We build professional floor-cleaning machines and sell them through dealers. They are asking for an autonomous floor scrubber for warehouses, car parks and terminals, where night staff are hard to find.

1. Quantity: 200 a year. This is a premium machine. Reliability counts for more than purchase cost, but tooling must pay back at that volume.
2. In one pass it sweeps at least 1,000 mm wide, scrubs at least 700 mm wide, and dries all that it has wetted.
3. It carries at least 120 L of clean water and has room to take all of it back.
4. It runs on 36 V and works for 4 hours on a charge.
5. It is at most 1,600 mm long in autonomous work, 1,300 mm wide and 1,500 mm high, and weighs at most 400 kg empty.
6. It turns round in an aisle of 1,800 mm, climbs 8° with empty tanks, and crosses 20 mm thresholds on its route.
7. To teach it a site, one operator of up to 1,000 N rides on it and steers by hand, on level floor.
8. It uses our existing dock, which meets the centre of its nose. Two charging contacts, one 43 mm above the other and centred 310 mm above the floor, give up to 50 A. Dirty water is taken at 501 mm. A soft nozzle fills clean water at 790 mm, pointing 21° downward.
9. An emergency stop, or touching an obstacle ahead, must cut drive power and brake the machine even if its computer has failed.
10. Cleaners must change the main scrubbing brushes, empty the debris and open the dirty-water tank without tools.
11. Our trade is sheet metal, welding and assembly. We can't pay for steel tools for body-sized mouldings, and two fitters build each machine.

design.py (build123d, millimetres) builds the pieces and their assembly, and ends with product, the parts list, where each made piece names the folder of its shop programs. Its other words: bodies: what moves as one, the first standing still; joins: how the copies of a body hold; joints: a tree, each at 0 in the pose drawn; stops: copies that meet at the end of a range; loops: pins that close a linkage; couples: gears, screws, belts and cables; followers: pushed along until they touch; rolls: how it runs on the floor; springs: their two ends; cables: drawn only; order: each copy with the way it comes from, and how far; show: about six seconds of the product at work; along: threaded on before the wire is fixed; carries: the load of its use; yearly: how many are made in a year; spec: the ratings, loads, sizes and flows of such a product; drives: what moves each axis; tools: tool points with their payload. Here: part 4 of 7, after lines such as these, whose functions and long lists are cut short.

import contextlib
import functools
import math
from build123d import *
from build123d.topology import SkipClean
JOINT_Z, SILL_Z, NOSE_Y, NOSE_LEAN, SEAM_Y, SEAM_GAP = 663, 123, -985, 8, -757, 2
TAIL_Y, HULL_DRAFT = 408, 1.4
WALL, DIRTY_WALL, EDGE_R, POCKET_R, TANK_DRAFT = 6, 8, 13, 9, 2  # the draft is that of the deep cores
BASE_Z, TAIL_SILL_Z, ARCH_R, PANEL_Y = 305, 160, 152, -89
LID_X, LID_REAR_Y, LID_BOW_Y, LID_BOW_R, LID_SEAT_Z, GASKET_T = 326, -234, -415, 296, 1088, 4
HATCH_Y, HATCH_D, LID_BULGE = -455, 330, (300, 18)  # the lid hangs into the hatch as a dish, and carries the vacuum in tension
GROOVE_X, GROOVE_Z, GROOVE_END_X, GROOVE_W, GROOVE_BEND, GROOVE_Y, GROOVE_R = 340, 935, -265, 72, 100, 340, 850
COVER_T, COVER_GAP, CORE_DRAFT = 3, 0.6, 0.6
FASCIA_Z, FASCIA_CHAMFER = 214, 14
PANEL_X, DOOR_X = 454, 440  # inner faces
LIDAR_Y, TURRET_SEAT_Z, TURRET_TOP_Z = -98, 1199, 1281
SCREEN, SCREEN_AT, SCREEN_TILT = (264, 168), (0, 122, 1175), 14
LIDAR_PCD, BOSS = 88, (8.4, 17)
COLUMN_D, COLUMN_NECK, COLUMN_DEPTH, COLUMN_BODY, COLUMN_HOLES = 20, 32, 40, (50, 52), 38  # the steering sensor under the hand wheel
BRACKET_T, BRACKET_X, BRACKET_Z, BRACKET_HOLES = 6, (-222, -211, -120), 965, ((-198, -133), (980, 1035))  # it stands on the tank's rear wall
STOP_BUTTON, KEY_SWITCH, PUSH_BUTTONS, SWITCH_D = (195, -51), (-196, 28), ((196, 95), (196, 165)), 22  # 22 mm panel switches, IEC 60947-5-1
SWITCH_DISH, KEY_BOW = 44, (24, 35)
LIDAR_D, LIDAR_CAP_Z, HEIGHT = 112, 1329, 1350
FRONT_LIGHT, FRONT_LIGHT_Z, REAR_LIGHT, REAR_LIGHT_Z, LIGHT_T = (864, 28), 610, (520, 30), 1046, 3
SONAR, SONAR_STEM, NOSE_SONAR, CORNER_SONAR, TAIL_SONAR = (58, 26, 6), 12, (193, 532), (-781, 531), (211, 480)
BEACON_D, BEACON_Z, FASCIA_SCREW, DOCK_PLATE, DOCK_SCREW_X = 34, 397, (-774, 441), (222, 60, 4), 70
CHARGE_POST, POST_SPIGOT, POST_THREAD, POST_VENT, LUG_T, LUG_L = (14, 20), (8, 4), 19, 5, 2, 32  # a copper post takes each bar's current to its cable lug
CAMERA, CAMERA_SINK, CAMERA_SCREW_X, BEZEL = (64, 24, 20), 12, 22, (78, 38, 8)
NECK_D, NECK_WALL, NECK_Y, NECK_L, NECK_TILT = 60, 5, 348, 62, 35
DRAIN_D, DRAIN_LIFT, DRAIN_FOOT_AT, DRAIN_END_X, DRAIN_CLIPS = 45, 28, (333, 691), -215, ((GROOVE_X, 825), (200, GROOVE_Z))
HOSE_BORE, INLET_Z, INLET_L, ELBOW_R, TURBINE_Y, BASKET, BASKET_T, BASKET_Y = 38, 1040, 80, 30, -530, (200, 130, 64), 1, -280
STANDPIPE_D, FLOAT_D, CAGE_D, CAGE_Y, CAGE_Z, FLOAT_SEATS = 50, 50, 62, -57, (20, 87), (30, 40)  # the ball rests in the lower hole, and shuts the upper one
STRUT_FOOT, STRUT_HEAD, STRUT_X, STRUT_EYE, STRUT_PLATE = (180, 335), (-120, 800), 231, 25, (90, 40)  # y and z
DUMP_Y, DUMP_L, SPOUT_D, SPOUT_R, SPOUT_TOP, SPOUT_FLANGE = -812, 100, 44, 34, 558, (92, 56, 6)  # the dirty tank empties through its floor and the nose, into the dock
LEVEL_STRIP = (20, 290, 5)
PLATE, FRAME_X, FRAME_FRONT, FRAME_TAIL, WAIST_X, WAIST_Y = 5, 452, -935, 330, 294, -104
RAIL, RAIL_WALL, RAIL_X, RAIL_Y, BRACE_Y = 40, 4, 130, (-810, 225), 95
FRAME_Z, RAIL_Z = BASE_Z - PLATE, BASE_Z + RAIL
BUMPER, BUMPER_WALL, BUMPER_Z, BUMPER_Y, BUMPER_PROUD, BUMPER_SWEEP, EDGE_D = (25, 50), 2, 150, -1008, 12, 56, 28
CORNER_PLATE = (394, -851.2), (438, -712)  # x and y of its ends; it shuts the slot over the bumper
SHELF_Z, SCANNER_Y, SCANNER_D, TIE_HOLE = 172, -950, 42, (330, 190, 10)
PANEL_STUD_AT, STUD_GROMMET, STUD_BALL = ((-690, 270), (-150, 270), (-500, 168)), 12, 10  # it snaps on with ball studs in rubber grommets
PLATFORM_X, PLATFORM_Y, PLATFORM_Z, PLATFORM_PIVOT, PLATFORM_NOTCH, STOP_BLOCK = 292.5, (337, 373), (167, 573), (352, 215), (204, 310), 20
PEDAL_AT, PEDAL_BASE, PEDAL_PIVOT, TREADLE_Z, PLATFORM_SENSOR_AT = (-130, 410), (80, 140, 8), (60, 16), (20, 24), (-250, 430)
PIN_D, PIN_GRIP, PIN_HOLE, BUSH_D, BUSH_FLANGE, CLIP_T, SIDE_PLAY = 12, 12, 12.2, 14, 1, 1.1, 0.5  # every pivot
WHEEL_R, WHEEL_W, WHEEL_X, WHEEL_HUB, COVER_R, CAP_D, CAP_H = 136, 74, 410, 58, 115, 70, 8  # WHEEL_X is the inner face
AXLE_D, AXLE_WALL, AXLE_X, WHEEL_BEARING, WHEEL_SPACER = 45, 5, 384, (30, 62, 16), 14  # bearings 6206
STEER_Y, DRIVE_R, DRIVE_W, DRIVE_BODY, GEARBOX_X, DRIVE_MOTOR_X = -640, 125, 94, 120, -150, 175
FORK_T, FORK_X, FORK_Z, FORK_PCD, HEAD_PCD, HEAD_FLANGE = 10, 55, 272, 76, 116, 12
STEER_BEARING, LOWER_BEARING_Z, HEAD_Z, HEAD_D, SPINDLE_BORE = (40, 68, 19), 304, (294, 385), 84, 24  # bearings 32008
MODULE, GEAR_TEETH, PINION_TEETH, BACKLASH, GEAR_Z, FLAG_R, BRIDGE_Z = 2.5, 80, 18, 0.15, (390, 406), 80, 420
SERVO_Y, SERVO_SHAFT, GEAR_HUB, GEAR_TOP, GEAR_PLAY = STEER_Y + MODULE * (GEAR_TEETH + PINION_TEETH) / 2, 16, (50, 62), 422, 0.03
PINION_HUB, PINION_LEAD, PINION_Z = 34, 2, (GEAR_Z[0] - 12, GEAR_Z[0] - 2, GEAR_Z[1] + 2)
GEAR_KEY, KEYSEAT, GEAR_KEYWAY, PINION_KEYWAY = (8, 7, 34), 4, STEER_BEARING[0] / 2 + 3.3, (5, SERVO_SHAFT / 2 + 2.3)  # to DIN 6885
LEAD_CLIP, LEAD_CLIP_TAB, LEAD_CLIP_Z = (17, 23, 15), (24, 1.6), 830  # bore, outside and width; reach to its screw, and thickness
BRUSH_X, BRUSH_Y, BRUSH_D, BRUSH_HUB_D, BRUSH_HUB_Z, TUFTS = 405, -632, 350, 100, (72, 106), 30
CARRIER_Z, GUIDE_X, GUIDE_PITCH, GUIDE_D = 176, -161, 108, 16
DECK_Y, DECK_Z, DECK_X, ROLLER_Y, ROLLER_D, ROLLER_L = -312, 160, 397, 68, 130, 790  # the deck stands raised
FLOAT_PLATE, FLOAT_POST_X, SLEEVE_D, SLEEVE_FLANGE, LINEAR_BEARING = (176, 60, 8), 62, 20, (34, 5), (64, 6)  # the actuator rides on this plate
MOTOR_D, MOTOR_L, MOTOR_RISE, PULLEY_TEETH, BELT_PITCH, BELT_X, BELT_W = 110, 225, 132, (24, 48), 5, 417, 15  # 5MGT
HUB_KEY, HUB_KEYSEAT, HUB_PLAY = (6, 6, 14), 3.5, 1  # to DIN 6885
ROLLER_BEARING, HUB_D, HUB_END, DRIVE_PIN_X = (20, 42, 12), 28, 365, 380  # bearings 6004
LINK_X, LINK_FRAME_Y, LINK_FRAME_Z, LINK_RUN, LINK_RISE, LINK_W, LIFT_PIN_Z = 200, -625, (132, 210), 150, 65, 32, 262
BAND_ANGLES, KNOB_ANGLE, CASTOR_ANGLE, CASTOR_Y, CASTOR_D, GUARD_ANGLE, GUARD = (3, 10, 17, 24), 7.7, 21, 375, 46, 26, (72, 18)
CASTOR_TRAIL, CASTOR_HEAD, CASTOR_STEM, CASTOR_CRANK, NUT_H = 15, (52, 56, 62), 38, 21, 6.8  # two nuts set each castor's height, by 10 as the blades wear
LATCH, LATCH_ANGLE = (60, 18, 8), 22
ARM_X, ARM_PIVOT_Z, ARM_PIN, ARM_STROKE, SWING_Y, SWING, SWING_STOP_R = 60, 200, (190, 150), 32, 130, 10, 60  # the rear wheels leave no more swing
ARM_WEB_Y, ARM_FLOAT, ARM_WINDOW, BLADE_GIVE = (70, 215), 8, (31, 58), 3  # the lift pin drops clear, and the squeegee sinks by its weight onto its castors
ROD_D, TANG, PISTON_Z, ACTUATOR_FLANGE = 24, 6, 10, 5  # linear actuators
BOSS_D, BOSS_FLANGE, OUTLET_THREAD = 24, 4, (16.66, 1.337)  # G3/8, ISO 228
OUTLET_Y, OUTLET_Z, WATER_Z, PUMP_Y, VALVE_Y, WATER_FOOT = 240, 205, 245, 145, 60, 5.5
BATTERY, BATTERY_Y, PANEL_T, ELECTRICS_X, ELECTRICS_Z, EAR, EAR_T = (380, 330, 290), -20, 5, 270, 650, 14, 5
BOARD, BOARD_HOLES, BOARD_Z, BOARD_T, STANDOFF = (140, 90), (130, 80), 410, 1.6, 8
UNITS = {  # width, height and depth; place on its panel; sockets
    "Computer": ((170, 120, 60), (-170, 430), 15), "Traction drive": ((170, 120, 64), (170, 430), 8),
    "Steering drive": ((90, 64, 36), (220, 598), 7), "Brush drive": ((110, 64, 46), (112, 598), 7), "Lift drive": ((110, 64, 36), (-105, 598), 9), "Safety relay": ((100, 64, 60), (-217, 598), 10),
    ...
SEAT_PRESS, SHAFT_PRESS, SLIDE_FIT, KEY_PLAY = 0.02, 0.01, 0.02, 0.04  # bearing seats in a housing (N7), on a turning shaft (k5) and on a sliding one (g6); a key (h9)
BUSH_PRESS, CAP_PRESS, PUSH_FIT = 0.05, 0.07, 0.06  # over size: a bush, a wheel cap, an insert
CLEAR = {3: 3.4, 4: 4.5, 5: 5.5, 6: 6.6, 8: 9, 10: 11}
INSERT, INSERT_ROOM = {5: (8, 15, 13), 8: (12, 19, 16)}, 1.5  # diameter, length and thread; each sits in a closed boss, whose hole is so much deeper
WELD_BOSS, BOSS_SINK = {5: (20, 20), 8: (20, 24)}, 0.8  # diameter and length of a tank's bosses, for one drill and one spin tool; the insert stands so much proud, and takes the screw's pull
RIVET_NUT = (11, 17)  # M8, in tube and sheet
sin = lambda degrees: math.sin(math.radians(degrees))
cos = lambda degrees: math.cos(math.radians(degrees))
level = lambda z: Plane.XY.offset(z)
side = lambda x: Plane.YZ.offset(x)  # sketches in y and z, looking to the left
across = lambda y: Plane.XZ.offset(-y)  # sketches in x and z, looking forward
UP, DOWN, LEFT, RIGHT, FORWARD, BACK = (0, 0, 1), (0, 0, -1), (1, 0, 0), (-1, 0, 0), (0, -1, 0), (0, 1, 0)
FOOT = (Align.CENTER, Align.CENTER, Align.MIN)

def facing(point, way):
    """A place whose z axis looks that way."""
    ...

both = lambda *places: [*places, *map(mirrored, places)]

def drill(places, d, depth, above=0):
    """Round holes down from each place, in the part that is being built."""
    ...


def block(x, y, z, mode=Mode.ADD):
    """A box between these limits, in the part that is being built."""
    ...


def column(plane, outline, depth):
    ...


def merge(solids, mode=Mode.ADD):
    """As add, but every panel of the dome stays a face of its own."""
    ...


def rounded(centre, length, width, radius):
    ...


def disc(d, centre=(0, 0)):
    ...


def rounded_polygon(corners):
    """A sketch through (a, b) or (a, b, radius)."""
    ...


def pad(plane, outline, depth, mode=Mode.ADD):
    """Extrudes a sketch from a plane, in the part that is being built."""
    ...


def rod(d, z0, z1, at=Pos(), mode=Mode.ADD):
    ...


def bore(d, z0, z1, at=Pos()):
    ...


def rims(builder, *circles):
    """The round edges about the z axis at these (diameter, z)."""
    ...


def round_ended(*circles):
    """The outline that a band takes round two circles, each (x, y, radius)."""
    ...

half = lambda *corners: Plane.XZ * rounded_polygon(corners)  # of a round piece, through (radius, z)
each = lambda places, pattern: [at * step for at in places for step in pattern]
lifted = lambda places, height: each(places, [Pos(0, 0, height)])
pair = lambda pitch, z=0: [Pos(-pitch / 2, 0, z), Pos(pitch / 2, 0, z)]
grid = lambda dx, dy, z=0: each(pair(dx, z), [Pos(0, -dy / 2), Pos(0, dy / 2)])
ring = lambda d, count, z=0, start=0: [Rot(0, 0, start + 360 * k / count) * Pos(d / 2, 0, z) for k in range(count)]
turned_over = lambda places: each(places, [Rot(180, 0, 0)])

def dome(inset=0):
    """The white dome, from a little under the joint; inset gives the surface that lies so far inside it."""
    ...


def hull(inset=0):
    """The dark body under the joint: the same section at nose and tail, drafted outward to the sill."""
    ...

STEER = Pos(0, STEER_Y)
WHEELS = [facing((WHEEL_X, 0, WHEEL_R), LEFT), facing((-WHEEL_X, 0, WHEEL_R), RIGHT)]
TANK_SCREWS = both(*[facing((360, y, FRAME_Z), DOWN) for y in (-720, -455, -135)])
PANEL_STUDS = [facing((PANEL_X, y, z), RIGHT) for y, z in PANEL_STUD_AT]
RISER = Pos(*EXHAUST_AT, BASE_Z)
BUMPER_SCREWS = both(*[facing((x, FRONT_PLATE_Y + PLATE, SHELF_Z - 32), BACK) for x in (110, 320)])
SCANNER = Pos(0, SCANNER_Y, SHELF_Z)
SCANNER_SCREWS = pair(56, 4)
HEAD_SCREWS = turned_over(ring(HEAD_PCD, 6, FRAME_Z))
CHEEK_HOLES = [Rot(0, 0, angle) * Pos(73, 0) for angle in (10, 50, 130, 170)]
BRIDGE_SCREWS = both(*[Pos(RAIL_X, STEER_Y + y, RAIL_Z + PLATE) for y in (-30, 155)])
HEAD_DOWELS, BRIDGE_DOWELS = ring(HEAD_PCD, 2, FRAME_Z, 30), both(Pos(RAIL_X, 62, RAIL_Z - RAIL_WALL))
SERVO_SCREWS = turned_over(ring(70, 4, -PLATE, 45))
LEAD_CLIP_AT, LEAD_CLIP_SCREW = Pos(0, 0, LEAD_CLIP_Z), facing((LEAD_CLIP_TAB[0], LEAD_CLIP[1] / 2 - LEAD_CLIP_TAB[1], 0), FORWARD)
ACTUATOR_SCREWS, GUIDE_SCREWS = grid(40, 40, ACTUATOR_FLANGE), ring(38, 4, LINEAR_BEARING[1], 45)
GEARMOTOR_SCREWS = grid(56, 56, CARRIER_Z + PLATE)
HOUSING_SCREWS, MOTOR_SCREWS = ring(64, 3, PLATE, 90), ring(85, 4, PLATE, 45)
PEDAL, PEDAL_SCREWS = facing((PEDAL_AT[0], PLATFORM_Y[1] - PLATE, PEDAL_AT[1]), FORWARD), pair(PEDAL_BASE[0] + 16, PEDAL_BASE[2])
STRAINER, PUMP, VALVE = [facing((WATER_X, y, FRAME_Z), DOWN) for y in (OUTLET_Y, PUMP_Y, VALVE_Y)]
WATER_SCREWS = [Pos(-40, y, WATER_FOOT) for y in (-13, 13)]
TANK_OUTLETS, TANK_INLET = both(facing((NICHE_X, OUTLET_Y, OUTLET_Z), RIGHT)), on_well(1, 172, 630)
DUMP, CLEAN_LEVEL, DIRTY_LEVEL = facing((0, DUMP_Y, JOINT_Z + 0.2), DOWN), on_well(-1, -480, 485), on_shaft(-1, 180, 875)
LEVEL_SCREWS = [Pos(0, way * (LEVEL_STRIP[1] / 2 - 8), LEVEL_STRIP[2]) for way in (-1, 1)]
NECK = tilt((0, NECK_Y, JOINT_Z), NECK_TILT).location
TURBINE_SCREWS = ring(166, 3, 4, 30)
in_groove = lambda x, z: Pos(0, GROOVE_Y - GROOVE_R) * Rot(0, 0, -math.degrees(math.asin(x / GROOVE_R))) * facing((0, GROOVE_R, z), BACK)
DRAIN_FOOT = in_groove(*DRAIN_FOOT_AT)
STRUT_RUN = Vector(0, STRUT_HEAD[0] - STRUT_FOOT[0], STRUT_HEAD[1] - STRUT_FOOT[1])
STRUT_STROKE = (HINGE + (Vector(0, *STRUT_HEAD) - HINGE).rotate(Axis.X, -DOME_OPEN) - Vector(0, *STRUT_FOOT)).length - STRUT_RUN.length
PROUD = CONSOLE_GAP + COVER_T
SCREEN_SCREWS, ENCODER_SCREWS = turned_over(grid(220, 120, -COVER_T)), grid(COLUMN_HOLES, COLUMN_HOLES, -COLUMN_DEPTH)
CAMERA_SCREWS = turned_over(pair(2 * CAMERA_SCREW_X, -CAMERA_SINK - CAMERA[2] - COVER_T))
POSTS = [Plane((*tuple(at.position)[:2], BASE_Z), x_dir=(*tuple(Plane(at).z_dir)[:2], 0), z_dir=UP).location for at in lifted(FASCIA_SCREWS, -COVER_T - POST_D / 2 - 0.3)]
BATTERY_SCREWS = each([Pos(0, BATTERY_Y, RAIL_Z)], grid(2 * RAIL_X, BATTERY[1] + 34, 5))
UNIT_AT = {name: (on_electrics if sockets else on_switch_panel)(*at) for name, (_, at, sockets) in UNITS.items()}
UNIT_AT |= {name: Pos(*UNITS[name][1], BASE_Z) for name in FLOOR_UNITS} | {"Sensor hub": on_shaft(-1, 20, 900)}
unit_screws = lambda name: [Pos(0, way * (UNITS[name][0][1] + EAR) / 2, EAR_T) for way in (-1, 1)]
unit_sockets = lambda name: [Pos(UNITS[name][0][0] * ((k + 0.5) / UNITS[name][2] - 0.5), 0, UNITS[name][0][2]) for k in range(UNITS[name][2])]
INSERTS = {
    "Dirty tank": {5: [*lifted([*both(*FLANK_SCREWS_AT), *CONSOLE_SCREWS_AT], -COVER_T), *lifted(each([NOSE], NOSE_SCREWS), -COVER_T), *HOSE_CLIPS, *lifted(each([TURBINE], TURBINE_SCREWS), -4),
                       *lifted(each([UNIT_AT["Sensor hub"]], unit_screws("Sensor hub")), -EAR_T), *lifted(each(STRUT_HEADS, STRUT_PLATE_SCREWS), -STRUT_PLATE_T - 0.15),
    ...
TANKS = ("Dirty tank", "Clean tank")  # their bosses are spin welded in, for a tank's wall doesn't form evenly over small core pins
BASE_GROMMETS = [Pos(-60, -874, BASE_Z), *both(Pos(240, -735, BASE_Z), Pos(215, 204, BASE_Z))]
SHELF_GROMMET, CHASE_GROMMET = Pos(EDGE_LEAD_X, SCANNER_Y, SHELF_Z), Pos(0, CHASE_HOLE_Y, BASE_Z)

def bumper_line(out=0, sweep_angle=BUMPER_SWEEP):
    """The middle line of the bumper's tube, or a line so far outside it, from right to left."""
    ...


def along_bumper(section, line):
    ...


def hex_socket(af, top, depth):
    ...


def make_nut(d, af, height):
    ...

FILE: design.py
def make_ring(d, outside, width):
    """A washer, a seal, or a ring of a bearing."""
    with BuildPart() as plain:
        rod(outside, 0, width)
        bore(d, 0, width)
    return plain.part


def make_race(size, outer):
    d, outside, width = size
    middle = round(d + 0.32 * (outside - d), 1)
    return make_ring(middle + 0.6, outside, width) if outer else make_ring(d, middle, width)


def make_taper_race(outer):
    d, outside, width = STEER_BEARING
    wall, race = (outside / 2, 0.03) if outer else (d / 2, 0)
    with BuildPart() as ring_of:
        revolve(half((wall, 0), (outside / 2 - 4 + race, 0), (d / 2 + 5 + race, width), (wall, width)), Axis.Z)
    return ring_of.part


def make_lock_nut():
    with BuildPart() as nut:
        add(make_ring(STEER_BEARING[0], 58, 9))
        with PolarLocations(29, 4):
            Box(5, 6, 20, mode=Mode.SUBTRACT)
    return nut.part


def make_clip():
    with BuildPart() as clip:
        add(make_ring(9, 18.5, CLIP_T))
        pad(Plane.XY, rounded_polygon([(0, 3.8), (3, 3.8), (10, 6), (10, -6), (3, -3.8), (0, -3.8)]), CLIP_T, Mode.SUBTRACT)
    return clip.part


def make_bush():
    with BuildPart() as bush:
        rod(20, 0, BUSH_FLANGE)
        rod(BUSH_D + BUSH_PRESS, BUSH_FLANGE, BUSH_FLANGE + PLATE)
        bore(PIN_D + 0.03, 0, BUSH_FLANGE + PLATE)
    return bush.part


def make_grommet(hole, t):
    with BuildPart() as grommet:
        rod(hole + 6, 0, 2)
        rod(hole, -t, 0)
        rod(hole + 4, -t - 2, -t)
        bore(hole - 4, -t - 2, 2)
    return grommet.part


def make_lead_clip():
    """A P-clip, shut; the leads sink into its rubber lining."""
    (d, outside, width), (reach, t) = LEAD_CLIP, LEAD_CLIP_TAB
    with BuildPart() as clip:
        rod(outside, -width / 2, width / 2)
        pad(across(outside / 2), rounded_polygon([(0, -width / 2), (reach + width / 2, -width / 2, 6), (reach + width / 2, width / 2, 6), (0, width / 2)]), t)
        bore(d, -width / 2, width / 2)
        drill([LEAD_CLIP_SCREW], CLEAR[6], t)
    return clip.part


def make_stud_grommet():
    """It is pushed in from behind, over its barb."""
    r, barb = STUD_GROMMET / 2, 0.7
    with BuildPart() as grommet:
        revolve(half((r - 2, 2), (r + 3, 2), (r + 3, 0), (r, 0), (r, -PLATE), (r + barb, -PLATE), (r - barb, -PLATE - 2), (r - 2, -PLATE - 2)), Axis.Z)
    return grommet.part


def make_insert(thread):
    # It is melted into its boss, and drawn at the root of its knurls, which stand 0.5 over the hole
    d, length, depth = INSERT[thread]
    with BuildPart() as insert:
        rod(d + PUSH_FIT, -length, 0)
        bore(thread, -depth, 0)
    return insert.part


def make_weld_boss(thread):
    """A blind plug of the tank's own plastic."""
    (d, length), (hole, depth, _) = WELD_BOSS[thread], INSERT[thread]
    with BuildPart() as boss:
        rod(d, -length, -BOSS_SINK)
        chamfer(rims(boss, (d, -length)), 1.5)
        bore(hole, -depth - INSERT_ROOM, 0)
    return boss.part


def make_rivet_nut():
    # Its flush head and the bulge that is drawn up behind the wall are left out
    d, length = RIVET_NUT
    with BuildPart() as nut:
        rod(d + PUSH_FIT, -length, 0)
        bore(8, -length, 0)
    return nut.part


def make_ball_stud():
    neck = PLATE + 4
    with BuildPart() as stud:
        rod(STUD_GROMMET - 4.1, 0, neck)
        revolve(half((0, neck), (STUD_GROMMET / 2 - 2.05, neck), (STUD_BALL / 2, neck + 2, 2), (STUD_BALL / 2 - 2, neck + 8), (0, neck + 8)), Axis.Z)
        rod(5, -10, 0)
        hex_socket(3, neck + 8, 3)
    return stud.part


def make_thumb_screw():
    with BuildPart() as screw:
        rod(20, 7.5, 11.5)
        rod(10, 0, 7.5)
        rod(5, -10, 0)
    return screw.part


def make_key(width, height, length):
    with BuildPart() as key:
        pad(Plane.XY, rounded((0, 0), length - KEY_PLAY, width - KEY_PLAY, width), height)
    return key.part


def make_knob(stud):
    with BuildPart() as knob:
        rod(40, 13, 25)
        with PolarLocations(23, 4):
            Cylinder(11, 60, mode=Mode.SUBTRACT)
        rod(18, 0, 13)
        rod(8, -stud, 0)
    return knob.part


def make_stud_post(d, length, stud=7):
    """A round unit on an M5 stud: a magnetic catch, its strike, a single sonar."""
    with BuildPart() as post:
        rod(d, 0, length)
        rod(5, -stud, 0)
    return post.part


def make_standoff():
    with BuildPart() as post:
        add(make_nut(3, 5.5, STANDOFF))
        rod(3, -PANEL_T, 1)
    return post.part


# ======== Bought units: wheels and drives
def make_rear_wheel():
    seat_r, width = (WHEEL_BEARING[1] - SEAT_PRESS) / 2, WHEEL_BEARING[2]
    with BuildPart() as wheel:
        revolve(half((seat_r, 0), (42, 0), (44, 24), (104, 24), (106, 0), (WHEEL_R, 0, 14), (WHEEL_R, WHEEL_W, 14), (COVER_R + 1, WHEEL_W), (COVER_R + 1, 68), (108, 68), (106, 36), (46, 36), (44, WHEEL_HUB),
                     (seat_r, WHEEL_HUB), (seat_r, width + WHEEL_SPACER), (seat_r - 4, width + WHEEL_SPACER), (seat_r - 4, width), (seat_r, width)), Axis.Z)
    return wheel.part


def make_drive_wheel():
    w = DRIVE_W / 2
    with BuildPart() as wheel:
        revolve(half((50.1, -30), (88, -30), (90, -w), (DRIVE_R, -w, 14), (DRIVE_R, w, 14), (90, w), (88, 30), (50.1, 30)), Axis.Z)
    return wheel.part


def drive_flange(way):
    rod(170, way * (FORK_X - 17), way * FORK_X)
    drill([at * Pos(0, 0, FORK_X) for at in CHEEK_HOLES], 10, 2 * FORK_X)


def make_traction_gearbox():
    with BuildPart() as case:
        rod(DRIVE_BODY - 12, GEARBOX_X, -FORK_X)
        for k in range(7):
            rod(DRIVE_BODY, GEARBOX_X + 13 * k, GEARBOX_X + 13 * k + 6)
        rod(DRIVE_BODY, -FORK_X - FORK_T, -FORK_X)
        rod(100, 17 - FORK_X, FORK_X - 17)
        drive_flange(-1)
    return case.part


def make_traction_motor():
    with BuildPart() as motor:
        rod(DRIVE_BODY, FORK_X, DRIVE_MOTOR_X - 35)
        rod(DRIVE_BODY - 16, DRIVE_MOTOR_X - 35, DRIVE_MOTOR_X)  # brake and encoder
        chamfer(rims(motor, (DRIVE_BODY - 16, DRIVE_MOTOR_X)), 6)
        block((-22, 22), (50, 75), (95, 135))  # terminals
        drive_flange(1)
    return motor.part


def make_steering_servo():
    with BuildPart() as servo:
        block((-40, 40), (-40, 40), (0, 14))
        rod(76, 14, 96)
        block((-30, 30), (-30, 30), (96, 190))
        block((-12, 12), (-44, -30), (160, 184))  # plug
        rod(50, -PLATE, 0)
        bore(SERVO_SHAFT + 0.2, -PLATE, 20)
        drill(SERVO_SCREWS, 6, PLATE + 12)
    return servo.part


def make_servo_shaft():
    end, key = PINION_Z[0] - BRIDGE_Z - PLATE, PINION_KEYWAY[0] - KEY_PLAY
    with BuildPart() as shaft:
        rod(SERVO_SHAFT - 0.02, end, 20)
        block((0, SERVO_SHAFT / 2 + 2), (-key / 2, key / 2), (end + 2, end + 30))
    return shaft.part


def make_limit_switch():
    with BuildPart() as switch:
        rod(12, -9, 36)
        add(make_nut(11, 17, 4))
    return switch.part


def make_actuator(stroke, nose):
    with BuildPart() as case:
        pad(Plane.XY, rounded((0, 0), 52, 52, 5), ACTUATOR_FLANGE)
        rod(44, ACTUATOR_FLANGE, stroke + 150)
        rod(ROD_D + 10, -nose, 0)
        bore(ROD_D + 0.2, -nose, PISTON_Z)
        bore(ROD_D + 6, PISTON_Z, PISTON_Z + 20 + stroke)
        drill(ACTUATOR_SCREWS, CLEAR[5], ACTUATOR_FLANGE)
    return case.part


def make_actuator_rod(reach, eye=0):
    """From the nut that runs in the case, down to a flat eye of that length, or to a tapped end."""
    with BuildPart() as ram:
        rod(ROD_D + 5.8, 0, 20)
        rod(ROD_D, -reach - (13 if eye else 0), 0)
        if eye:
            for way in (1, -1):
                block((way * TANG / 2, way * ROD_D), (-ROD_D, ROD_D), (-reach - 14, eye - reach), Mode.SUBTRACT)
            drill([facing((TANG / 2, 0, -reach), LEFT)], PIN_D + 0.03, TANG)
        else:
            bore(8, -reach, 19 - reach)
    return ram.part


def make_linear_bearing():
    length, flange = LINEAR_BEARING
    with BuildPart() as bearing:
        rod(48, 0, flange)
        rod(28, -length, 0)
        bore(GUIDE_D, -length, flange)
        drill(GUIDE_SCREWS, CLEAR[4], flange)
    return bearing.part


def make_brush_gearmotor():
    foot = BRUSH_HUB_Z[1] + 4
    with BuildPart() as case:
        pad(level(foot), rounded((0, 0), 78, 80, 10), CARRIER_Z - foot)
        rod(58, 30, 146, facing((0, 12, foot + 32), RIGHT))
        bore(14.2, foot, foot + 30)
        drill(GEARMOTOR_SCREWS, 6, PLATE + 14)
    return case.part


def d_shaft(d, z0, z1, mode=Mode.ADD):
    with BuildSketch() as section:
        Circle(d / 2)
        with Locations((d - 1.5, 0)):
            Rectangle(d, d, mode=Mode.SUBTRACT)
    pad(level(z0), section.sketch, z1 - z0, mode)


def make_brush_shaft():
    low, top = BRUSH_HUB_Z
    with BuildPart() as shaft:
        d_shaft(14, low + 8, top)
        rod(14, top, top + 34)
        bore(6, low + 8, low + 24)
    return shaft.part


BRUSH_SCREW = facing((0, 0, BRUSH_HUB_Z[0] + 4), DOWN)


def make_side_brush():
    (low, top), tuft = BRUSH_HUB_Z, 8
    root, tip = Vector(BRUSH_HUB_D / 2 - 14, 0, low + 16), Vector(BRUSH_D / 2 - 3, 0, 3.6)
    with BuildPart() as brush:
        revolve(half((0, low + 4), (20, low + 4), (24, low), (BRUSH_HUB_D / 2, low), (BRUSH_HUB_D / 2, top - 14), (BRUSH_HUB_D / 2 - 16, top), (0, top)), Axis.Z)
        with Locations(*each(ring(0, TUFTS), [Plane(root.add((tip - root) * 0.06), z_dir=tip - root).location])):
            Cylinder(tuft / 2, (tip - root).length * 0.94, align=FOOT)
        d_shaft(14.1, low + 8, top, Mode.SUBTRACT)
        drill([BRUSH_SCREW], CLEAR[6], 5)
    return brush.part


def make_roller_motor():
    with BuildPart() as motor:
        rod(MOTOR_D, -MOTOR_L, 0)
        chamfer(rims(motor, (MOTOR_D, -MOTOR_L)), 8)
        rod(40, 0, 3)
        bore(12.2, -20, 3)
        drill(MOTOR_SCREWS, 6, PLATE + 14)
    return motor.part

def make_motor_shaft():
    with BuildPart() as shaft:
        rod(12, -20, BELT_X + BELT_W + 1 - DECK_X)
        block((-2 + KEY_PLAY, 2 - KEY_PLAY), (0, 7.5), (10, BELT_X + BELT_W - DECK_X))  # its key
    return shaft.part


pulley_r = lambda teeth: teeth * BELT_PITCH / math.tau - 0.57
SMALL_SET_SCREW, LARGE_SET_SCREW = facing((12, 0, -7), LEFT), facing((0, (ROLLER_BEARING[0] + SHAFT_PRESS) / 2 + 8, BELT_W / 2), BACK)


def make_pulley(teeth):
    small = teeth == PULLEY_TEETH[0]
    with BuildPart() as pulley:
        with BuildSketch():
            Circle(pulley_r(teeth))
            with PolarLocations(pulley_r(teeth) - 0.6, teeth):
                Circle(1.55, mode=Mode.SUBTRACT)
        extrude(amount=BELT_W)
        if small:
            rod(43, -1.2, 0)
            rod(43, BELT_W, BELT_W + 1.2)
            rod(24, -12, -1.2)
            bore(12, -12, 30)
            block((-2, 2), (0, 7.8), (-12, 30), Mode.SUBTRACT)
            drill([SMALL_SET_SCREW], 5, 10)
        else:
            bore(ROLLER_BEARING[0] + SLIDE_FIT, 0, BELT_W)
            block((0, ROLLER_BEARING[0] / 2 + 2.8), (-HUB_KEY[0] / 2, HUB_KEY[0] / 2), (0, BELT_W), Mode.SUBTRACT)
            drill([LARGE_SET_SCREW], 5, 10, above=25)
    return pulley.part


def make_belt():
    small, large = map(pulley_r, PULLEY_TEETH)
    with BuildPart() as belt:
        for grow, mode in ((1.7, Mode.ADD), (0, Mode.SUBTRACT)):
            pad(side(BELT_X + 0.2), round_ended((-ROLLER_Y, 0, large + grow), (0, MOTOR_RISE, small + grow)), BELT_W - 0.4, mode)
    return belt.part


def make_roller():
    end = ROLLER_L / 2
    with BuildPart() as roller:
        with BuildSketch(level(-end)):
            Circle(32)
            with PolarLocations(ROLLER_D / 4 + 10, 12):
                Rectangle(ROLLER_D / 2 - 20.4, 9)  # rows of tufts
        extrude(amount=ROLLER_L)
        for way in (1, -1):
            bore(HUB_D + 0.3, way * HUB_END, way * end)
            block((-21, 21), (-3.2, 3.2), (way * (DRIVE_PIN_X - 6), way * end), Mode.SUBTRACT)
    return roller.part


def make_dowel(d, length):
    with BuildPart() as dowel:
        rod(d, 0, length)
    return dowel.part


CASTOR_AXLE = facing((0, CASTOR_TRAIL, CASTOR_D / 2 + BLADE_GIVE), LEFT)


def make_castor_stem():
    _, low, top = CASTOR_HEAD
    with BuildPart() as stem:
        rod(30, low, top)
        rod(8, top, top + CASTOR_STEM)
        bore(12.1, low, low + 2)
        bore(20.1, low + 2, top - 2)
    return stem.part


def make_castor_fork():
    crown, race, top = CASTOR_HEAD
    with BuildPart() as fork:
        pad(side(-14), round_ended((CASTOR_TRAIL, CASTOR_AXLE.position.Z, 9), (0, race - 13, 12)), 28)
        block((-14, 14), (-12, 12), (race - 13, race - 0.05))
        block((-10.5, 10.5), (-40, 40), (0, crown), Mode.SUBTRACT)
        rod(8, -14, 14, CASTOR_AXLE)
        rod(12, crown, race + 2.05)
        rod(20, race + 2.05, top - 2.05)
    return fork.part


def make_castor_wheel():
    with BuildPart() as wheel:
        revolve(half((4.1, -10), (CASTOR_D / 2, -10, 5), (CASTOR_D / 2, 10, 5), (4.1, 10)), Axis.Z)
    return wheel.part


def make_band_latch():
    """It stays shut; its lever and hook are drawn as one"""
    length, width, height = LATCH
    with BuildPart() as latch:
        pad(Plane.XY, rounded((0, 0), length, width, 3), 1.5)
        pad(across(width / 2 - 2), rounded_polygon([(2 - length / 2, 1.5), (8, 1.5), (8, height, 3), (-6, height, 3), (2 - length / 2, 4)]), width - 4)
        block((8, length / 2 - 4), (-2, 2), (3, 6))
        block((length / 2 - 8, length / 2 - 2), (-5, 5), (1.5, height - 1))
    return latch.part


STRUT_GLAND = 270  # where the cylinder of a gas spring begins


def strut_eye(z):
    at = facing((0, 0, z), LEFT)
    rod(20, 0.2 - STRUT_EYE / 2, STRUT_EYE / 2 - 0.2, at)
    bore(10.1, -STRUT_EYE, STRUT_EYE, at)


def make_strut_rod():
    piston = STRUT_GLAND + 12 + STRUT_STROKE
    with BuildPart() as ram:
        rod(10, 8, piston)
        rod(17.8, piston, piston + 12)
        strut_eye(0)
    return ram.part


def make_strut_cylinder():
    """The empty dome bears on its hinge with 346 N m shut and 209 open. The two springs, which gain 27 % as they close, give 331 and 198:
    it stays shut by its weight, and is lifted or let down with 30 N at the tab."""
    # The tube that swings in and locks it open is left out
    length = STRUT_RUN.length
    with BuildPart() as cylinder:
        rod(22, STRUT_GLAND, length - 24)
        rod(12, length - 24, length - 7)
        bore(10.2, STRUT_GLAND, STRUT_GLAND + 12)
        bore(18, STRUT_GLAND + 12, length - 34)
        strut_eye(length)
    return cylinder.part


# ======== Bought units: water and air
def hose_tail(at, length=18):
    rod(10, 0, length, at)
    bore(7, -24, length, at)


def water_unit(width, length, depth):
    """A block on a foot with two screws; it hangs under the frame, its hose tails in line."""
    pad(Plane.XY, rounded((-22, 0), 54, 40, 6), WATER_FOOT)
    pad(Plane.XY, rounded((0, 0), width, length, 6), depth)
    drill(WATER_SCREWS, CLEAR[4], WATER_FOOT)


water_port = lambda y, way: facing((0, -y, FRAME_Z - WATER_Z), way)


def make_strainer():
    with BuildPart() as strainer:
        water_unit(50, 50, FRAME_Z - OUTLET_Z + 14)
        rod(46, 0, FRAME_Z - OUTLET_Z + 40)
        bore(38, 40, FRAME_Z - OUTLET_Z + 34)
        for at in [water_port(-25, BACK), *both(facing((25, 0, FRAME_Z - OUTLET_Z), LEFT))]:
            hose_tail(at)
    return strainer.part


def make_pump():
    with BuildPart() as pump:
        water_unit(56, 50, 90)
        rod(62, 28, 132, facing((0, 0, 54), LEFT))
        hose_tail(water_port(-25, BACK))
        hose_tail(water_port(25, FORWARD))
        bore(7, -2, 2, water_port(0, BACK))
    return pump.part


def make_valve():
    with BuildPart() as valve:
        water_unit(36, 30, 72)
        rod(30, 18, 60, facing((0, 0, 50), LEFT))
        hose_tail(water_port(-15, BACK))
        hose_tail(water_port(15, FORWARD))
    return valve.part


def make_tank_boss():
    with BuildPart() as boss:
        rod(BOSS_D, -12, -BOSS_FLANGE)
        rod(BOSS_D + 8, -BOSS_FLANGE, 0)
        bore(OUTLET_THREAD[0], -12, 0)
    return boss.part


def make_tank_connector(tail):
    with BuildPart() as connector:
        rod(OUTLET_THREAD[0], -10, 0)
        add(make_nut(7, 22, 5))
        rod(tail, 0, 22)
        bore(min(tail - 3, 11), -10, 22)
    return connector.part


def make_dump_valve():
    with BuildPart() as valve:
        rod(56, 5, DUMP_L - 30)
        rod(SPOUT_D, DUMP_L - 30, DUMP_L)
        chamfer(rims(valve, (SPOUT_D, DUMP_L)), 2)
        block((-26, 26), (22, 84), (12, 64))  # its motor
        bore(HOSE_BORE - PUSH_FIT, 5, DUMP_L)
    return valve.part


def make_dump_cuff():
    """Stretched over the spout. The valve's tail comes down into its lip as the tank shuts, and lifts out of it as the tank opens."""
    r = SPOUT_D / 2
    with BuildPart() as cuff:
        revolve(half((r - 0.6, -18), (r + 4, -18), (r + 7, 0), (r + 7, 28), (r + 4, 28), (r - 0.6, 18), (r - 0.6, 15), (r + 3, 12), (r + 3, 0), (r - 0.6, 0)), Axis.Z)
    return cuff.part


def make_inlet_elbow():
    """Stretched over the pipe, it turns the jet down into the basket, where the water drops out of the air."""
    with BuildPart() as elbow:
        with BuildLine(side(0)) as path:
            FilletPolyline((0, 20), (0, -13 - ELBOW_R), (ELBOW_R + 1, -13 - ELBOW_R), radius=ELBOW_R)
        sweep(level(20) * disc(HOSE_BORE + 6), path.line)
        sweep(level(20) * disc(HOSE_BORE - 1.2), path.line, mode=Mode.SUBTRACT)
    return elbow.part


def make_level_sensor():
    with BuildPart() as sensor:
        Box(*LEVEL_STRIP, align=FOOT)
        drill(LEVEL_SCREWS, CLEAR[5], LEVEL_STRIP[2])
    return sensor.part


def make_filler_cap():
    with BuildPart() as cap:
        rod(72, -14, 8)
        with PolarLocations(39, 8):
            Cylinder(5, 60, mode=Mode.SUBTRACT)
        bore(NECK_D - 1.2, -14, 0)  # stretched over the neck
    return cap.part


def make_turbine():
    with BuildPart() as turbine:
        rod(184, 0, 4)
        rod(145, 4, 74)
        rod(90, 74, 172)
        rod(45, 0, 120, facing((48, 0, 40), FORWARD))
        bore(132, 16, 64)
        bore(44, 0, 16)
        bore(39, 0, 120, facing((48, 0, 40), FORWARD))
        drill(TURBINE_SCREWS, CLEAR[5], 4)
    return turbine.part


def make_float_valve():
    """The air enters the cage from the front, rises through the seat over the ball, crosses the head and goes down the standpipe.
    The ball rises with the water, and shuts that seat."""
    (floor, roof), cage = CAGE_Z, Pos(0, CAGE_Y)
    head = lambda t: Rot(0, 0, 90) * rounded((CAGE_Y / 2, 0), CAGE_D - CAGE_Y - 2 * t, CAGE_D - 2 * t, CAGE_D)
    with BuildPart() as valve:
        rod(STANDPIPE_D, -DIRTY_WALL, roof)
        rod(STANDPIPE_D + 14, 0, 4)
        rod(CAGE_D, floor - 3, roof, cage)
        pad(level(roof), head(0), 35)
        pad(level(roof + 3), head(3), 29, Mode.SUBTRACT)
        bore(STANDPIPE_D - 6, -DIRTY_WALL, roof + 3)
        bore(FLOAT_D + 4, floor, roof, cage)
        bore(FLOAT_SEATS[0], floor - 3, floor, cage)
        bore(FLOAT_SEATS[1], roof, roof + 3, cage)
        with Locations(cage * Pos(0, 0, (floor + roof) / 2)), PolarLocations(CAGE_D / 2, 5, 180, 225):
            Box(12, 14, roof - floor - 8, mode=Mode.SUBTRACT)
    return valve.part


def make_float_ball():
    with BuildPart() as ball:
        Sphere(FLOAT_D / 2)
    return ball.part


def make_hatch_seal():
    r = HATCH_D / 2
    with BuildPart() as seal:
        revolve(half((r - 4, -DIRTY_WALL - 3), (r + 9, -DIRTY_WALL - 3), (r + 9, -DIRTY_WALL), (r, -DIRTY_WALL), (r, 0), (r + 12, 0), (r + 12, GASKET_T + 0.9), (r - 4, GASKET_T + 0.9)), Axis.Z)
    return seal.part


def make_drain_hose():
    """An elbow on the spigot, the hose in its groove, and a cuff with a cap."""
    corner = [(GROOVE_X - GROOVE_BEND * (1 - cos(a)), GROOVE_Z - GROOVE_BEND * (1 - sin(a))) for a in range(18, 91, 18)]
    plan = [*[(DRAIN_FOOT_AT[0], DRAIN_FOOT_AT[1] + rise) for rise in (14, 44)], (GROOVE_X, 795), DRAIN_CLIPS[0], *corner, *[(x, GROOVE_Z) for x in range(200, DRAIN_END_X + 74, -34)]]
    path = Spline(*[(in_groove(x, z) * Pos(0, 0, DRAIN_LIFT)).position for x, z in plan])
    section = lambda d: Plane(path @ 0, z_dir=path % 0) * disc(d)
    with BuildPart() as hose:
        sweep(section(DRAIN_D), path)
        rod(DRAIN_D + 5, 5, DRAIN_LIFT + 25, DRAIN_FOOT)
        rod(DRAIN_D + 7, 18, 30, Plane(path @ 0, z_dir=path % 0).location)  # its clamp ring
        cuff = Plane(path @ 1, z_dir=(in_groove(DRAIN_END_X, GROOVE_Z) * Pos(0, 0, DRAIN_LIFT)).position - path @ 1).location
        rod(DRAIN_D + 4, -6, 84, cuff)
        rod(DRAIN_D + 8, 84, 112, cuff)
        bore(HOSE_BORE - 1.2, 5, DRAIN_LIFT + 21, DRAIN_FOOT)  # stretched over the spigot
        sweep(section(HOSE_BORE), path, mode=Mode.SUBTRACT)
        bore(HOSE_BORE + 2, -3, 100, cuff)
    return hose.part


def make_hose_clip():
    with BuildPart() as clip:
        with BuildSketch(across(10)):
            with Locations((0, DRAIN_LIFT)):
                Circle(DRAIN_D / 2 + 2.2)
                with Locations((0, -DRAIN_LIFT / 2 - 4)):
                    Rectangle(18, DRAIN_LIFT - 8)
                Circle(DRAIN_D / 2 + 0.3, mode=Mode.SUBTRACT)
                Rectangle(36, DRAIN_D, align=(Align.CENTER, Align.MIN), mode=Mode.SUBTRACT)
        extrude(amount=20)
        bore(CLEAR[5], 0, 2)
        bore(11, 2, 12)
    return clip.part


# ======== Bought units: electrics and sensors
def make_battery():
    width, length, height = BATTERY
    with BuildPart() as pack:
        pad(Plane.XY, rounded((0, 0), width, length, 8), height)
        for at in pair(2 * RAIL_X):
            pad(Plane(at), rounded((0, 0), 36, length + 60, 6), 5)
        for at in BATTERY_POSTS:
            rod(24, 0, 14, at)
        drill(grid(2 * RAIL_X, length + 34, 5), CLEAR[8], 5)
    return pack.part


BATTERY_POSTS = [facing((x, -BATTERY[1] / 2, 250), FORWARD) for x in (160, 110, -110)]  # plus, minus and CAN


def make_unit(name):
    """A cased unit with two ears, and a row of keyed sockets on its face."""
    width, height, depth = UNITS[name][0]
    with BuildPart() as unit:
        pad(Plane.XY, rounded((0, 0), min(width, 30), height + 2 * EAR, 5), EAR_T)
        pad(Plane.XY, rounded((0, 0), width, height, 4), depth)
        for at in unit_sockets(name):
            pad(Plane(at), rounded((0, 0), 9, 20, 2), 6)
        if height > 100:
            with Locations(*[Pos(0, way * height / 3, depth) for way in (1, -1)]), GridLocations(10, 0, 15, 1):
                Box(5, height / 3 + 1, 30, mode=Mode.SUBTRACT)  # cooling fins
        drill(unit_screws(name), CLEAR[5], EAR_T)
    return unit.part


def make_lidar():
    with BuildPart() as lidar:
        rod(LIDAR_D - 2, 0, LIDAR_CAP_Z - TURRET_TOP_Z)
        rod(16, -14, 0)
        drill(turned_over(ring(LIDAR_PCD, 3, 0, 90)), 5, 10)
    return lidar.part


def make_lidar_cap():
    with BuildPart() as cap:
        rod(LIDAR_D, 0, HEIGHT - LIDAR_CAP_Z)
        chamfer(rims(cap, (LIDAR_D, HEIGHT - LIDAR_CAP_Z)), 1.5)
    return cap.part


def make_scanner():
    with BuildPart() as scanner:
        pad(Plane.XY, rounded((0, 0), 68, 46, 8), 4)
        rod(SCANNER_D, 4, FASCIA_Z - SHELF_Z - 4)
        drill(SCANNER_SCREWS, CLEAR[4], 4)
    return scanner.part


def make_camera():
    length, width, depth = CAMERA
    with BuildPart() as camera:
        pad(level(-CAMERA_SINK - depth), rounded((0, 0), length, width, 4), depth)
        drill([Pos(x, 0, -CAMERA_SINK) for x in (-20, 0, 20)], 11, 0.6)
        drill(CAMERA_SCREWS, 3, 10)
    return camera.part


def make_sonar():
    length, width, height = SONAR
    with BuildPart() as sonar:
        pad(Plane.XY, rounded((0, 0), length, width, width), height)
        fillet(sonar.edges().group_by(Axis.Z)[-1], 1.5)
        for at in pair(length - width - 4):
            bore(20, height - 1, height, at)
            rod(15, height - 1, height, at)
        rod(SWITCH_D, -SONAR_STEM, 0)
    return sonar.part


def make_beacon():
    with BuildPart() as beacon:
        rod(BEACON_D, 0, 2)
        rod(SWITCH_D, -SONAR_STEM, 0)
    return beacon.part


def make_front_light():
    with BuildPart() as light:
        add(hull(-LIGHT_T))
        add(hull(), mode=Mode.SUBTRACT)
        pad(across(SEAM_Y), rounded((0, FRONT_LIGHT_Z), *FRONT_LIGHT, FRONT_LIGHT[1]), 300, Mode.INTERSECT)
    return light.part


def make_rear_light():
    with BuildPart() as light:
        merge(dome(-PROUD - LIGHT_T))
        merge(dome(-PROUD), Mode.SUBTRACT)
        merge(column(across(TAIL_Y), rounded((0, REAR_LIGHT_Z), *REAR_LIGHT, REAR_LIGHT[1]), 200), Mode.INTERSECT)
    return light.part


def make_safety_edge():
    with BuildSketch() as section:
        Circle(EDGE_D / 2)
        with Locations((-EDGE_D / 2 - 6, 0)):
            Rectangle(EDGE_D, EDGE_D, mode=Mode.SUBTRACT)
    return along_bumper(section.sketch, bumper_line(BUMPER[0] / 2 + 6, BUMPER_SWEEP - 9))


def make_screen():
    with BuildPart() as screen:
        pad(Plane.XY, rounded((0, 0), *SCREEN, 10), 8)
        chamfer(screen.edges().group_by(Axis.Z)[-1], 1.5)
        rod(24, -14, 0)
        drill(SCREEN_SCREWS, 4, COVER_T + 6)
    return screen.part


def panel_switch(dished=True):
    rod(SWITCH_D, -42, 0)
    rod(28, 0, 3)
    if dished:
        r = SWITCH_DISH / 2
        revolve(half((13, 0), (r, 0), (r, 4), (r - 2, 4), (14, 1), (13, 1)), Axis.Z)


def make_stop_button():
    with BuildPart() as button:
        panel_switch(dished=False)
        revolve(half((0, 3), (15, 3), (15, 16), (11, 20), (11, 24), (20, 26), (20, 33, 3), (8, 37), (0, 37)), Axis.Z)
    return button.part


def make_key_switch():
    with BuildPart() as switch:
        panel_switch()
        rod(20, 3, 7)
        width, top = KEY_BOW
        block((-4, 4), (-1, 1), (7, top - width + 2))  # its key
        pad(across(2), rounded((0, top - width / 2), width, width, 8), 4)
        drill([facing((0, 2, top - 6), BACK)], 5, 4)
    return switch.part


def make_push_button():
    with BuildPart() as button:
        panel_switch()
        rod(19, 3, 5)
    return button.part


def make_encoder():
    width, height = COLUMN_BODY
    top = -COLUMN_DEPTH - BRACKET_T
    with BuildPart() as encoder:
        pad(level(top - height), rounded((0, 0), width, width, 5), height)
        rod(COLUMN_NECK, top, 4)
        chamfer(rims(encoder, (COLUMN_NECK, 4)), 1)
        bore(COLUMN_D + 0.05, top - 20, 4)
        drill(ENCODER_SCREWS, 5, BRACKET_T + 12)
    return encoder.part


def make_encoder_shaft():
    with BuildPart() as shaft:
        rod(COLUMN_D - SLIDE_FIT, -COLUMN_DEPTH - BRACKET_T - 20, 35)
        block((-COLUMN_D, 1 - COLUMN_D / 2), (-10, 10), (7, 22), Mode.SUBTRACT)  # flat for the set screw
    return shaft.part


def make_cable_lug():
    with BuildPart() as lug:
        pad(Plane.XY, rounded((4, 0), 21, 13, 6), LUG_T)
        rod(8.5, 12, LUG_L, facing((0, 0, 4.25), LEFT))
        bore(6.4, 0, LUG_T)
    return lug.part


PEDAL_AXLE, TREADLE_TOE = facing((0, *PEDAL_PIVOT), LEFT), 10 - PEDAL_BASE[1] / 2
TREADLE_ARM = Vector(PEDAL_PIVOT[0] - TREADLE_TOE, TREADLE_Z[0] - PEDAL_PIVOT[1])
PEDAL_TRAVEL = math.degrees(math.atan2(TREADLE_ARM.Y, TREADLE_ARM.X) + math.asin((PEDAL_PIVOT[1] - PEDAL_BASE[2]) / TREADLE_ARM.length))


def make_pedal():
    """Its own spring holds the treadle up against the lip."""
    (width, length, t), top = PEDAL_BASE, TREADLE_Z[1]
    x, y = width / 2, length / 2
    with BuildPart() as base:
        pad(Plane.XY, rounded((0, 0), width + 32, 20, 8), t)
        pad(side(-x), rounded_polygon([(y, 0), (y, t), (8 - y, t), (8 - y, top), (14 - y, top), (14 - y, top + 3), (-y, top + 3), (-y, 0)]), width)
        for way in (1, -1):
            block((way * (x - 8), way * x), (y - 20, y), (t, top))
        rod(8, 4 - x, x - 4, PEDAL_AXLE)
        drill(PEDAL_SCREWS, CLEAR[5], t)
    return base.part


def make_pedal_treadle():
    x = PEDAL_BASE[0] / 2 - 8.3
    with BuildPart() as treadle:
        block((-x, x), (TREADLE_TOE, PEDAL_PIVOT[0]), TREADLE_Z)
        rod(15, -x, x, PEDAL_AXLE)
        bore(8.1, -x, x, PEDAL_AXLE)
    return treadle.part


# ======== The order of assembly. Each step places its copies, and says what they belong to.
# Every screw and plain nut that goes into steel, aluminium or copper takes medium threadlocker.
AT, BODIES, JOINS, STEPS = {}, {}, [], [[]]
SCREWS = {}
point = lambda v: [round(c, 4) for c in v]


def place(piece, places, body="frame", on=None, by=None):
    """Gives the names of the new copies; on is the copy, or one for each, that they are joined to."""
    first = len(AT.setdefault(piece, []))
    AT[piece] += places
    names = [f"{piece}-{n + 1}" for n in range(first, len(AT[piece]))]
    BODIES.setdefault(body, []).extend(names)
    JOINS.extend([name, on if isinstance(on, str) else on[k], by] for k, name in enumerate(names) if on)
    return names


def step(names, way, travel, **more):
    STEPS[-1].append({"put": names, "from": point(way), "travel": travel, **more})


def fit(piece, places, way=None, travel=60, body="frame", on=None, by=None, **more):
    """Puts copies in from that way, or each along its own z axis."""
    names = place(piece, places, body, on, by)
    for name, at in zip(names, places):
        step([name], way or Plane(at).z_dir * math.copysign(1, travel), abs(travel), **more)
    return names


def screw(kind, d, length, places, body="frame", travel=None):
    name = f"{kind} screw M{d}x{length}"
    SCREWS[name] = {"Cap": "ISO4762", "Button": "ISO7380", "Set": "ISO4026"}[kind] + f" M{d}x{length}"
    return fit(name, places, None, travel or length + 4, body)


@contextlib.contextmanager
def aside(name, way, travel, **more):
    """What is fitted inside is built on the bench, and goes in as one."""
    STEPS.append([])
    yield
    steps = STEPS.pop()
    STEPS[-1].append({"group": name, "steps": steps})
    step([f"@{name}"], way, travel, **more)


def pinned(at, body, *way_out, piece="Pivot pin", grip=PIN_GRIP, travel=10):
    """A pin from its head's face, and its clip."""
    name, = fit(piece, [at], None, grip + travel, body, **({"path": [point(out_of(at) * (grip + travel)), *way_out]} if way_out else {}))
    seat_at = at * Pos(0, 0, -grip - CLIP_T)
    fit("Clip", [seat_at], Plane(seat_at).x_dir * -1, 16, body, name, "snap")


def with_inserts(piece, body="frame"):
    # The inserts are pressed into their bosses with a hot tip; none reaches the water
    fit(piece, [Pos()], UP, 50, body)
    for thread, places in INSERTS[piece].items():
        bosses = fit(f"Weld boss M{thread}", places, None, 28, body, f"{piece}-1", "weld") if piece in TANKS else f"{piece}-1"
        fit(f"Insert M{thread}", places, None, 22, body, bosses, "press")


def rivet_nuts(places, under, on):
    fit("Rivet nut", lifted(places, -under), None, 22, "frame", on, "crimp")


def nutted(piece, places, crowns, body="frame", travel=50):
    """Units on M22 stems; a curved cover holds each nut off by its crown."""
    for at, crown in zip(places, crowns):
        fit(piece, [at], None, travel, body)
        fit("Switch nut", turned_over([at * Pos(0, 0, -COVER_T - crown)]), None, travel, body)


def bearing(kind, at, way, inner, outer, shaft=None, housing=None):
    names = place(f"{kind} bearing inner", [at], inner, shaft, "press") + place(f"{kind} bearing outer", [at], outer, housing, "press")
    step(names, way, 40)


def actuator(kind, at, stroke_left, body, base="frame"):
    step(place(f"{kind} actuator", [at], base) + place(f"{kind} actuator rod", [at * Pos(0, 0, PISTON_Z + stroke_left)], body), UP, 260)
    screw("Cap", 5, 10, each([at], ACTUATOR_SCREWS), base)


def cased(name, body="frame", length=10):
    fit(name, [UNIT_AT[name]], None, 30, body)
    screw("Cap", 5, length, each([UNIT_AT[name]], unit_screws(name)), body)

def camera(name, at, cover):
    with aside(f"{name} camera", out_of(at) * -1, 50):
        fit("Camera bezel", [at], UP, 50, "dome", cover, "glue")
        fit("Camera", [at], None, 50, "dome")
        screw("Cap", 3, 8, each([at], CAMERA_SCREWS), "dome")


def roller_end(hub, end, face_x, roller):
    """A hub with its bearing and housing."""
    with aside(f"{hub.lower()} of the {roller}", out_of(end), 70):
        shaft, = fit(hub, [end], UP, 50, roller)
        fit("Drive pin", [end * facing((-20, 0, DRIVE_PIN_X - face_x), LEFT)], None, 45, roller, shaft, "press")
        bearing("Roller", end * Pos(0, 0, -1), out_of(end), roller, "deck", shaft)
        housing, = fit("Bearing housing", [end], None, 60, "deck")
        JOINS.append([f"Roller bearing outer-{len(AT['Roller bearing outer'])}", housing, "press"])
    screw("Cap", 5, 10, each([end], HOUSING_SCREWS), "deck")


HANDS, ROLLERS = ("left", "right"), ("front roller", "rear roller")
handed = lambda x, t=PLATE: [Pos(x, 0), Pos(-x - t, 0)]
out_of = lambda at: Plane(at).z_dir

# The frame is welded
fit("Base plate", [Pos()], UP)
weld = lambda piece, places, way, on="Base plate-1", travel=60: fit(piece, places, way, travel, "frame", on, "weld")
rails = weld("Rail", pair(2 * RAIL_X, BASE_Z + RAIL / 2), UP)
braces = weld("Head brace", [Pos(0, STEER_Y + way * BRACE_Y, BASE_Z + RAIL / 2) for way in (-1, 1)], UP)
JOINS += [[brace, rail, "weld"] for brace in braces for rail in rails]
weld("Cross tube", [Pos(0, 0, FRAME_Z - RAIL / 2)], DOWN)
weld("Arm lug", handed(ARM_X + BUSH_FLANGE + SIDE_PLAY), DOWN, "Cross tube-1")
hangers = weld("Rear hanger", handed(WAIST_X), DOWN)
JOINS += [["Cross tube-1", hanger, "weld"] for hanger in hangers]
weld("Stop block", both(Pos(WAIST_X - STOP_BLOCK / 2, PLATFORM_PIVOT[0] - 38, PLATFORM_PIVOT[1] + PLATFORM_PIVOT[0] - PLATFORM_Y[0])), BACK, hangers)
weld("Flank plate", handed(FRAME_X - PLATE), DOWN)
weld("Front plate", [Pos()], DOWN)
(x0, y0), (x1, y1) = CORNER_PLATE
corners = weld("Corner plate", [Pos(way * x0, y0) * Rot(0, 0, -way * math.degrees(math.atan2(x1 - x0, y1 - y0))) * Pos(-PLATE / 2, 0) for way in (1, -1)], DOWN)
JOINS += [[corner, "Front plate-1", "weld"] for corner in corners]
weld("Link hanger", handed(LINK_X - PLATE), DOWN)
weld("Strut lug", handed(STRUT_X, FORK_T), UP)
weld("Frame stub", [RISER], UP)
weld("Tail hood", [Pos()], DOWN)
weld("Fascia post", POSTS, UP)
with aside("axle", LEFT, 800):
    fit("Axle tube", [facing((0, 0, WHEEL_R), LEFT)], UP)
    weld("Stub axle", WHEELS, None, "Axle tube-1")
JOINS += [["Axle tube-1", hanger, "weld"] for hanger in hangers]

# Bumper and clean tank
fit("Frame grommet", BASE_GROMMETS, UP, 20, in_place="opened")
stud_grommets = fit("Stud grommet", [at * Pos(0, 0, PANEL_X - FRAME_X + PLATE) for at in both(*PANEL_STUDS)], None, 20, "frame", ["Flank plate-1"] * 3 + ["Flank plate-2"] * 3, "snap")
fit("Hose grommet", [CHASE_GROMMET], UP, 20, in_place="opened")
rivet_nuts(BRIDGE_SCREWS + BATTERY_SCREWS, PLATE, [rails[at.position.X > 0] for at in BRIDGE_SCREWS + BATTERY_SCREWS])
with aside("bumper", FORWARD, 200):
    fit("Bumper tube", [Pos(0, 0, BUMPER_Z)], UP)
    weld("Bumper shelf", [Pos()], BACK, "Bumper tube-1")
    rivet_nuts(BUMPER_SCREWS, PLATE, "Bumper shelf-1")
    fit("Safety edge", [Pos(0, 0, BUMPER_Z - 4)], FORWARD, 60, "frame", "Bumper tube-1", "glue")
    fit("Frame grommet", [SHELF_GROMMET], UP, 20, in_place="opened")
    fit("Scanner", [SCANNER], UP)
    screw("Cap", 4, 8, each([SCANNER], SCANNER_SCREWS))
screw("Cap", 8, 20, BUMPER_SCREWS)
with aside("clean tank", UP, 400):
    with_inserts("Clean tank")
    fit("Filler neck", [NECK], UP, 60, "frame", "Clean tank-1", "weld")  # hot-plate welded
    fit("Tank boss", lifted([*TANK_OUTLETS, TANK_INLET], BOSS_FLANGE), None, 20, "frame", "Clean tank-1", "weld")  # spin welded
    fit("Level sensor", [CLEAN_LEVEL], None, 20)
    screw("Button", 5, 16, each([CLEAN_LEVEL], LEVEL_SCREWS))
screw("Cap", 8, 20, TANK_SCREWS)
fit("Tank outlet", lifted(TANK_OUTLETS, BOSS_FLANGE), None, 30)  # all three with sealing tape
fit("Tank inlet", lifted([TANK_INLET], BOSS_FLANGE), None, 30)
fit("Filler cap", [NECK * Pos(0, 0, NECK_L)], None, 20, "frame", "Filler neck-1", "press")
for name, at in (("Strainer", STRAINER), ("Pump", PUMP), ("Valve", VALVE)):
    fit(name, [at], DOWN, 40)
    screw("Cap", 4, 10, each([at], WATER_SCREWS))

# Steering head, with its fork and wheel drive
fit("Dowel", each([STEER], HEAD_DOWELS + BRIDGE_DOWELS), UP, 20, "frame", ["Base plate-1"] * 2 + rails[::-1], "press")
with aside("steering head", UP, 120):
    fit("Steering head", [STEER], UP)
    fit("Steering bearing outer", [STEER * Pos(0, 0, LOWER_BEARING_Z)], DOWN, 50, "frame", "Steering head-1", "press")
    fit("Steering bearing outer", [STEER * Pos(0, 0, HEAD_Z[1]) * Rot(180, 0, 0)], UP, 40, "frame", "Steering head-1", "press")
    fit("Steering bearing inner", [STEER * Pos(0, 0, LOWER_BEARING_Z)], DOWN, 50, "fork")
    fit("Steering seal", [STEER * Pos(0, 0, HEAD_Z[0] + 1)], DOWN, 30, "frame", "Steering head-1", "press")
screw("Cap", 8, 16, each([STEER], HEAD_SCREWS))
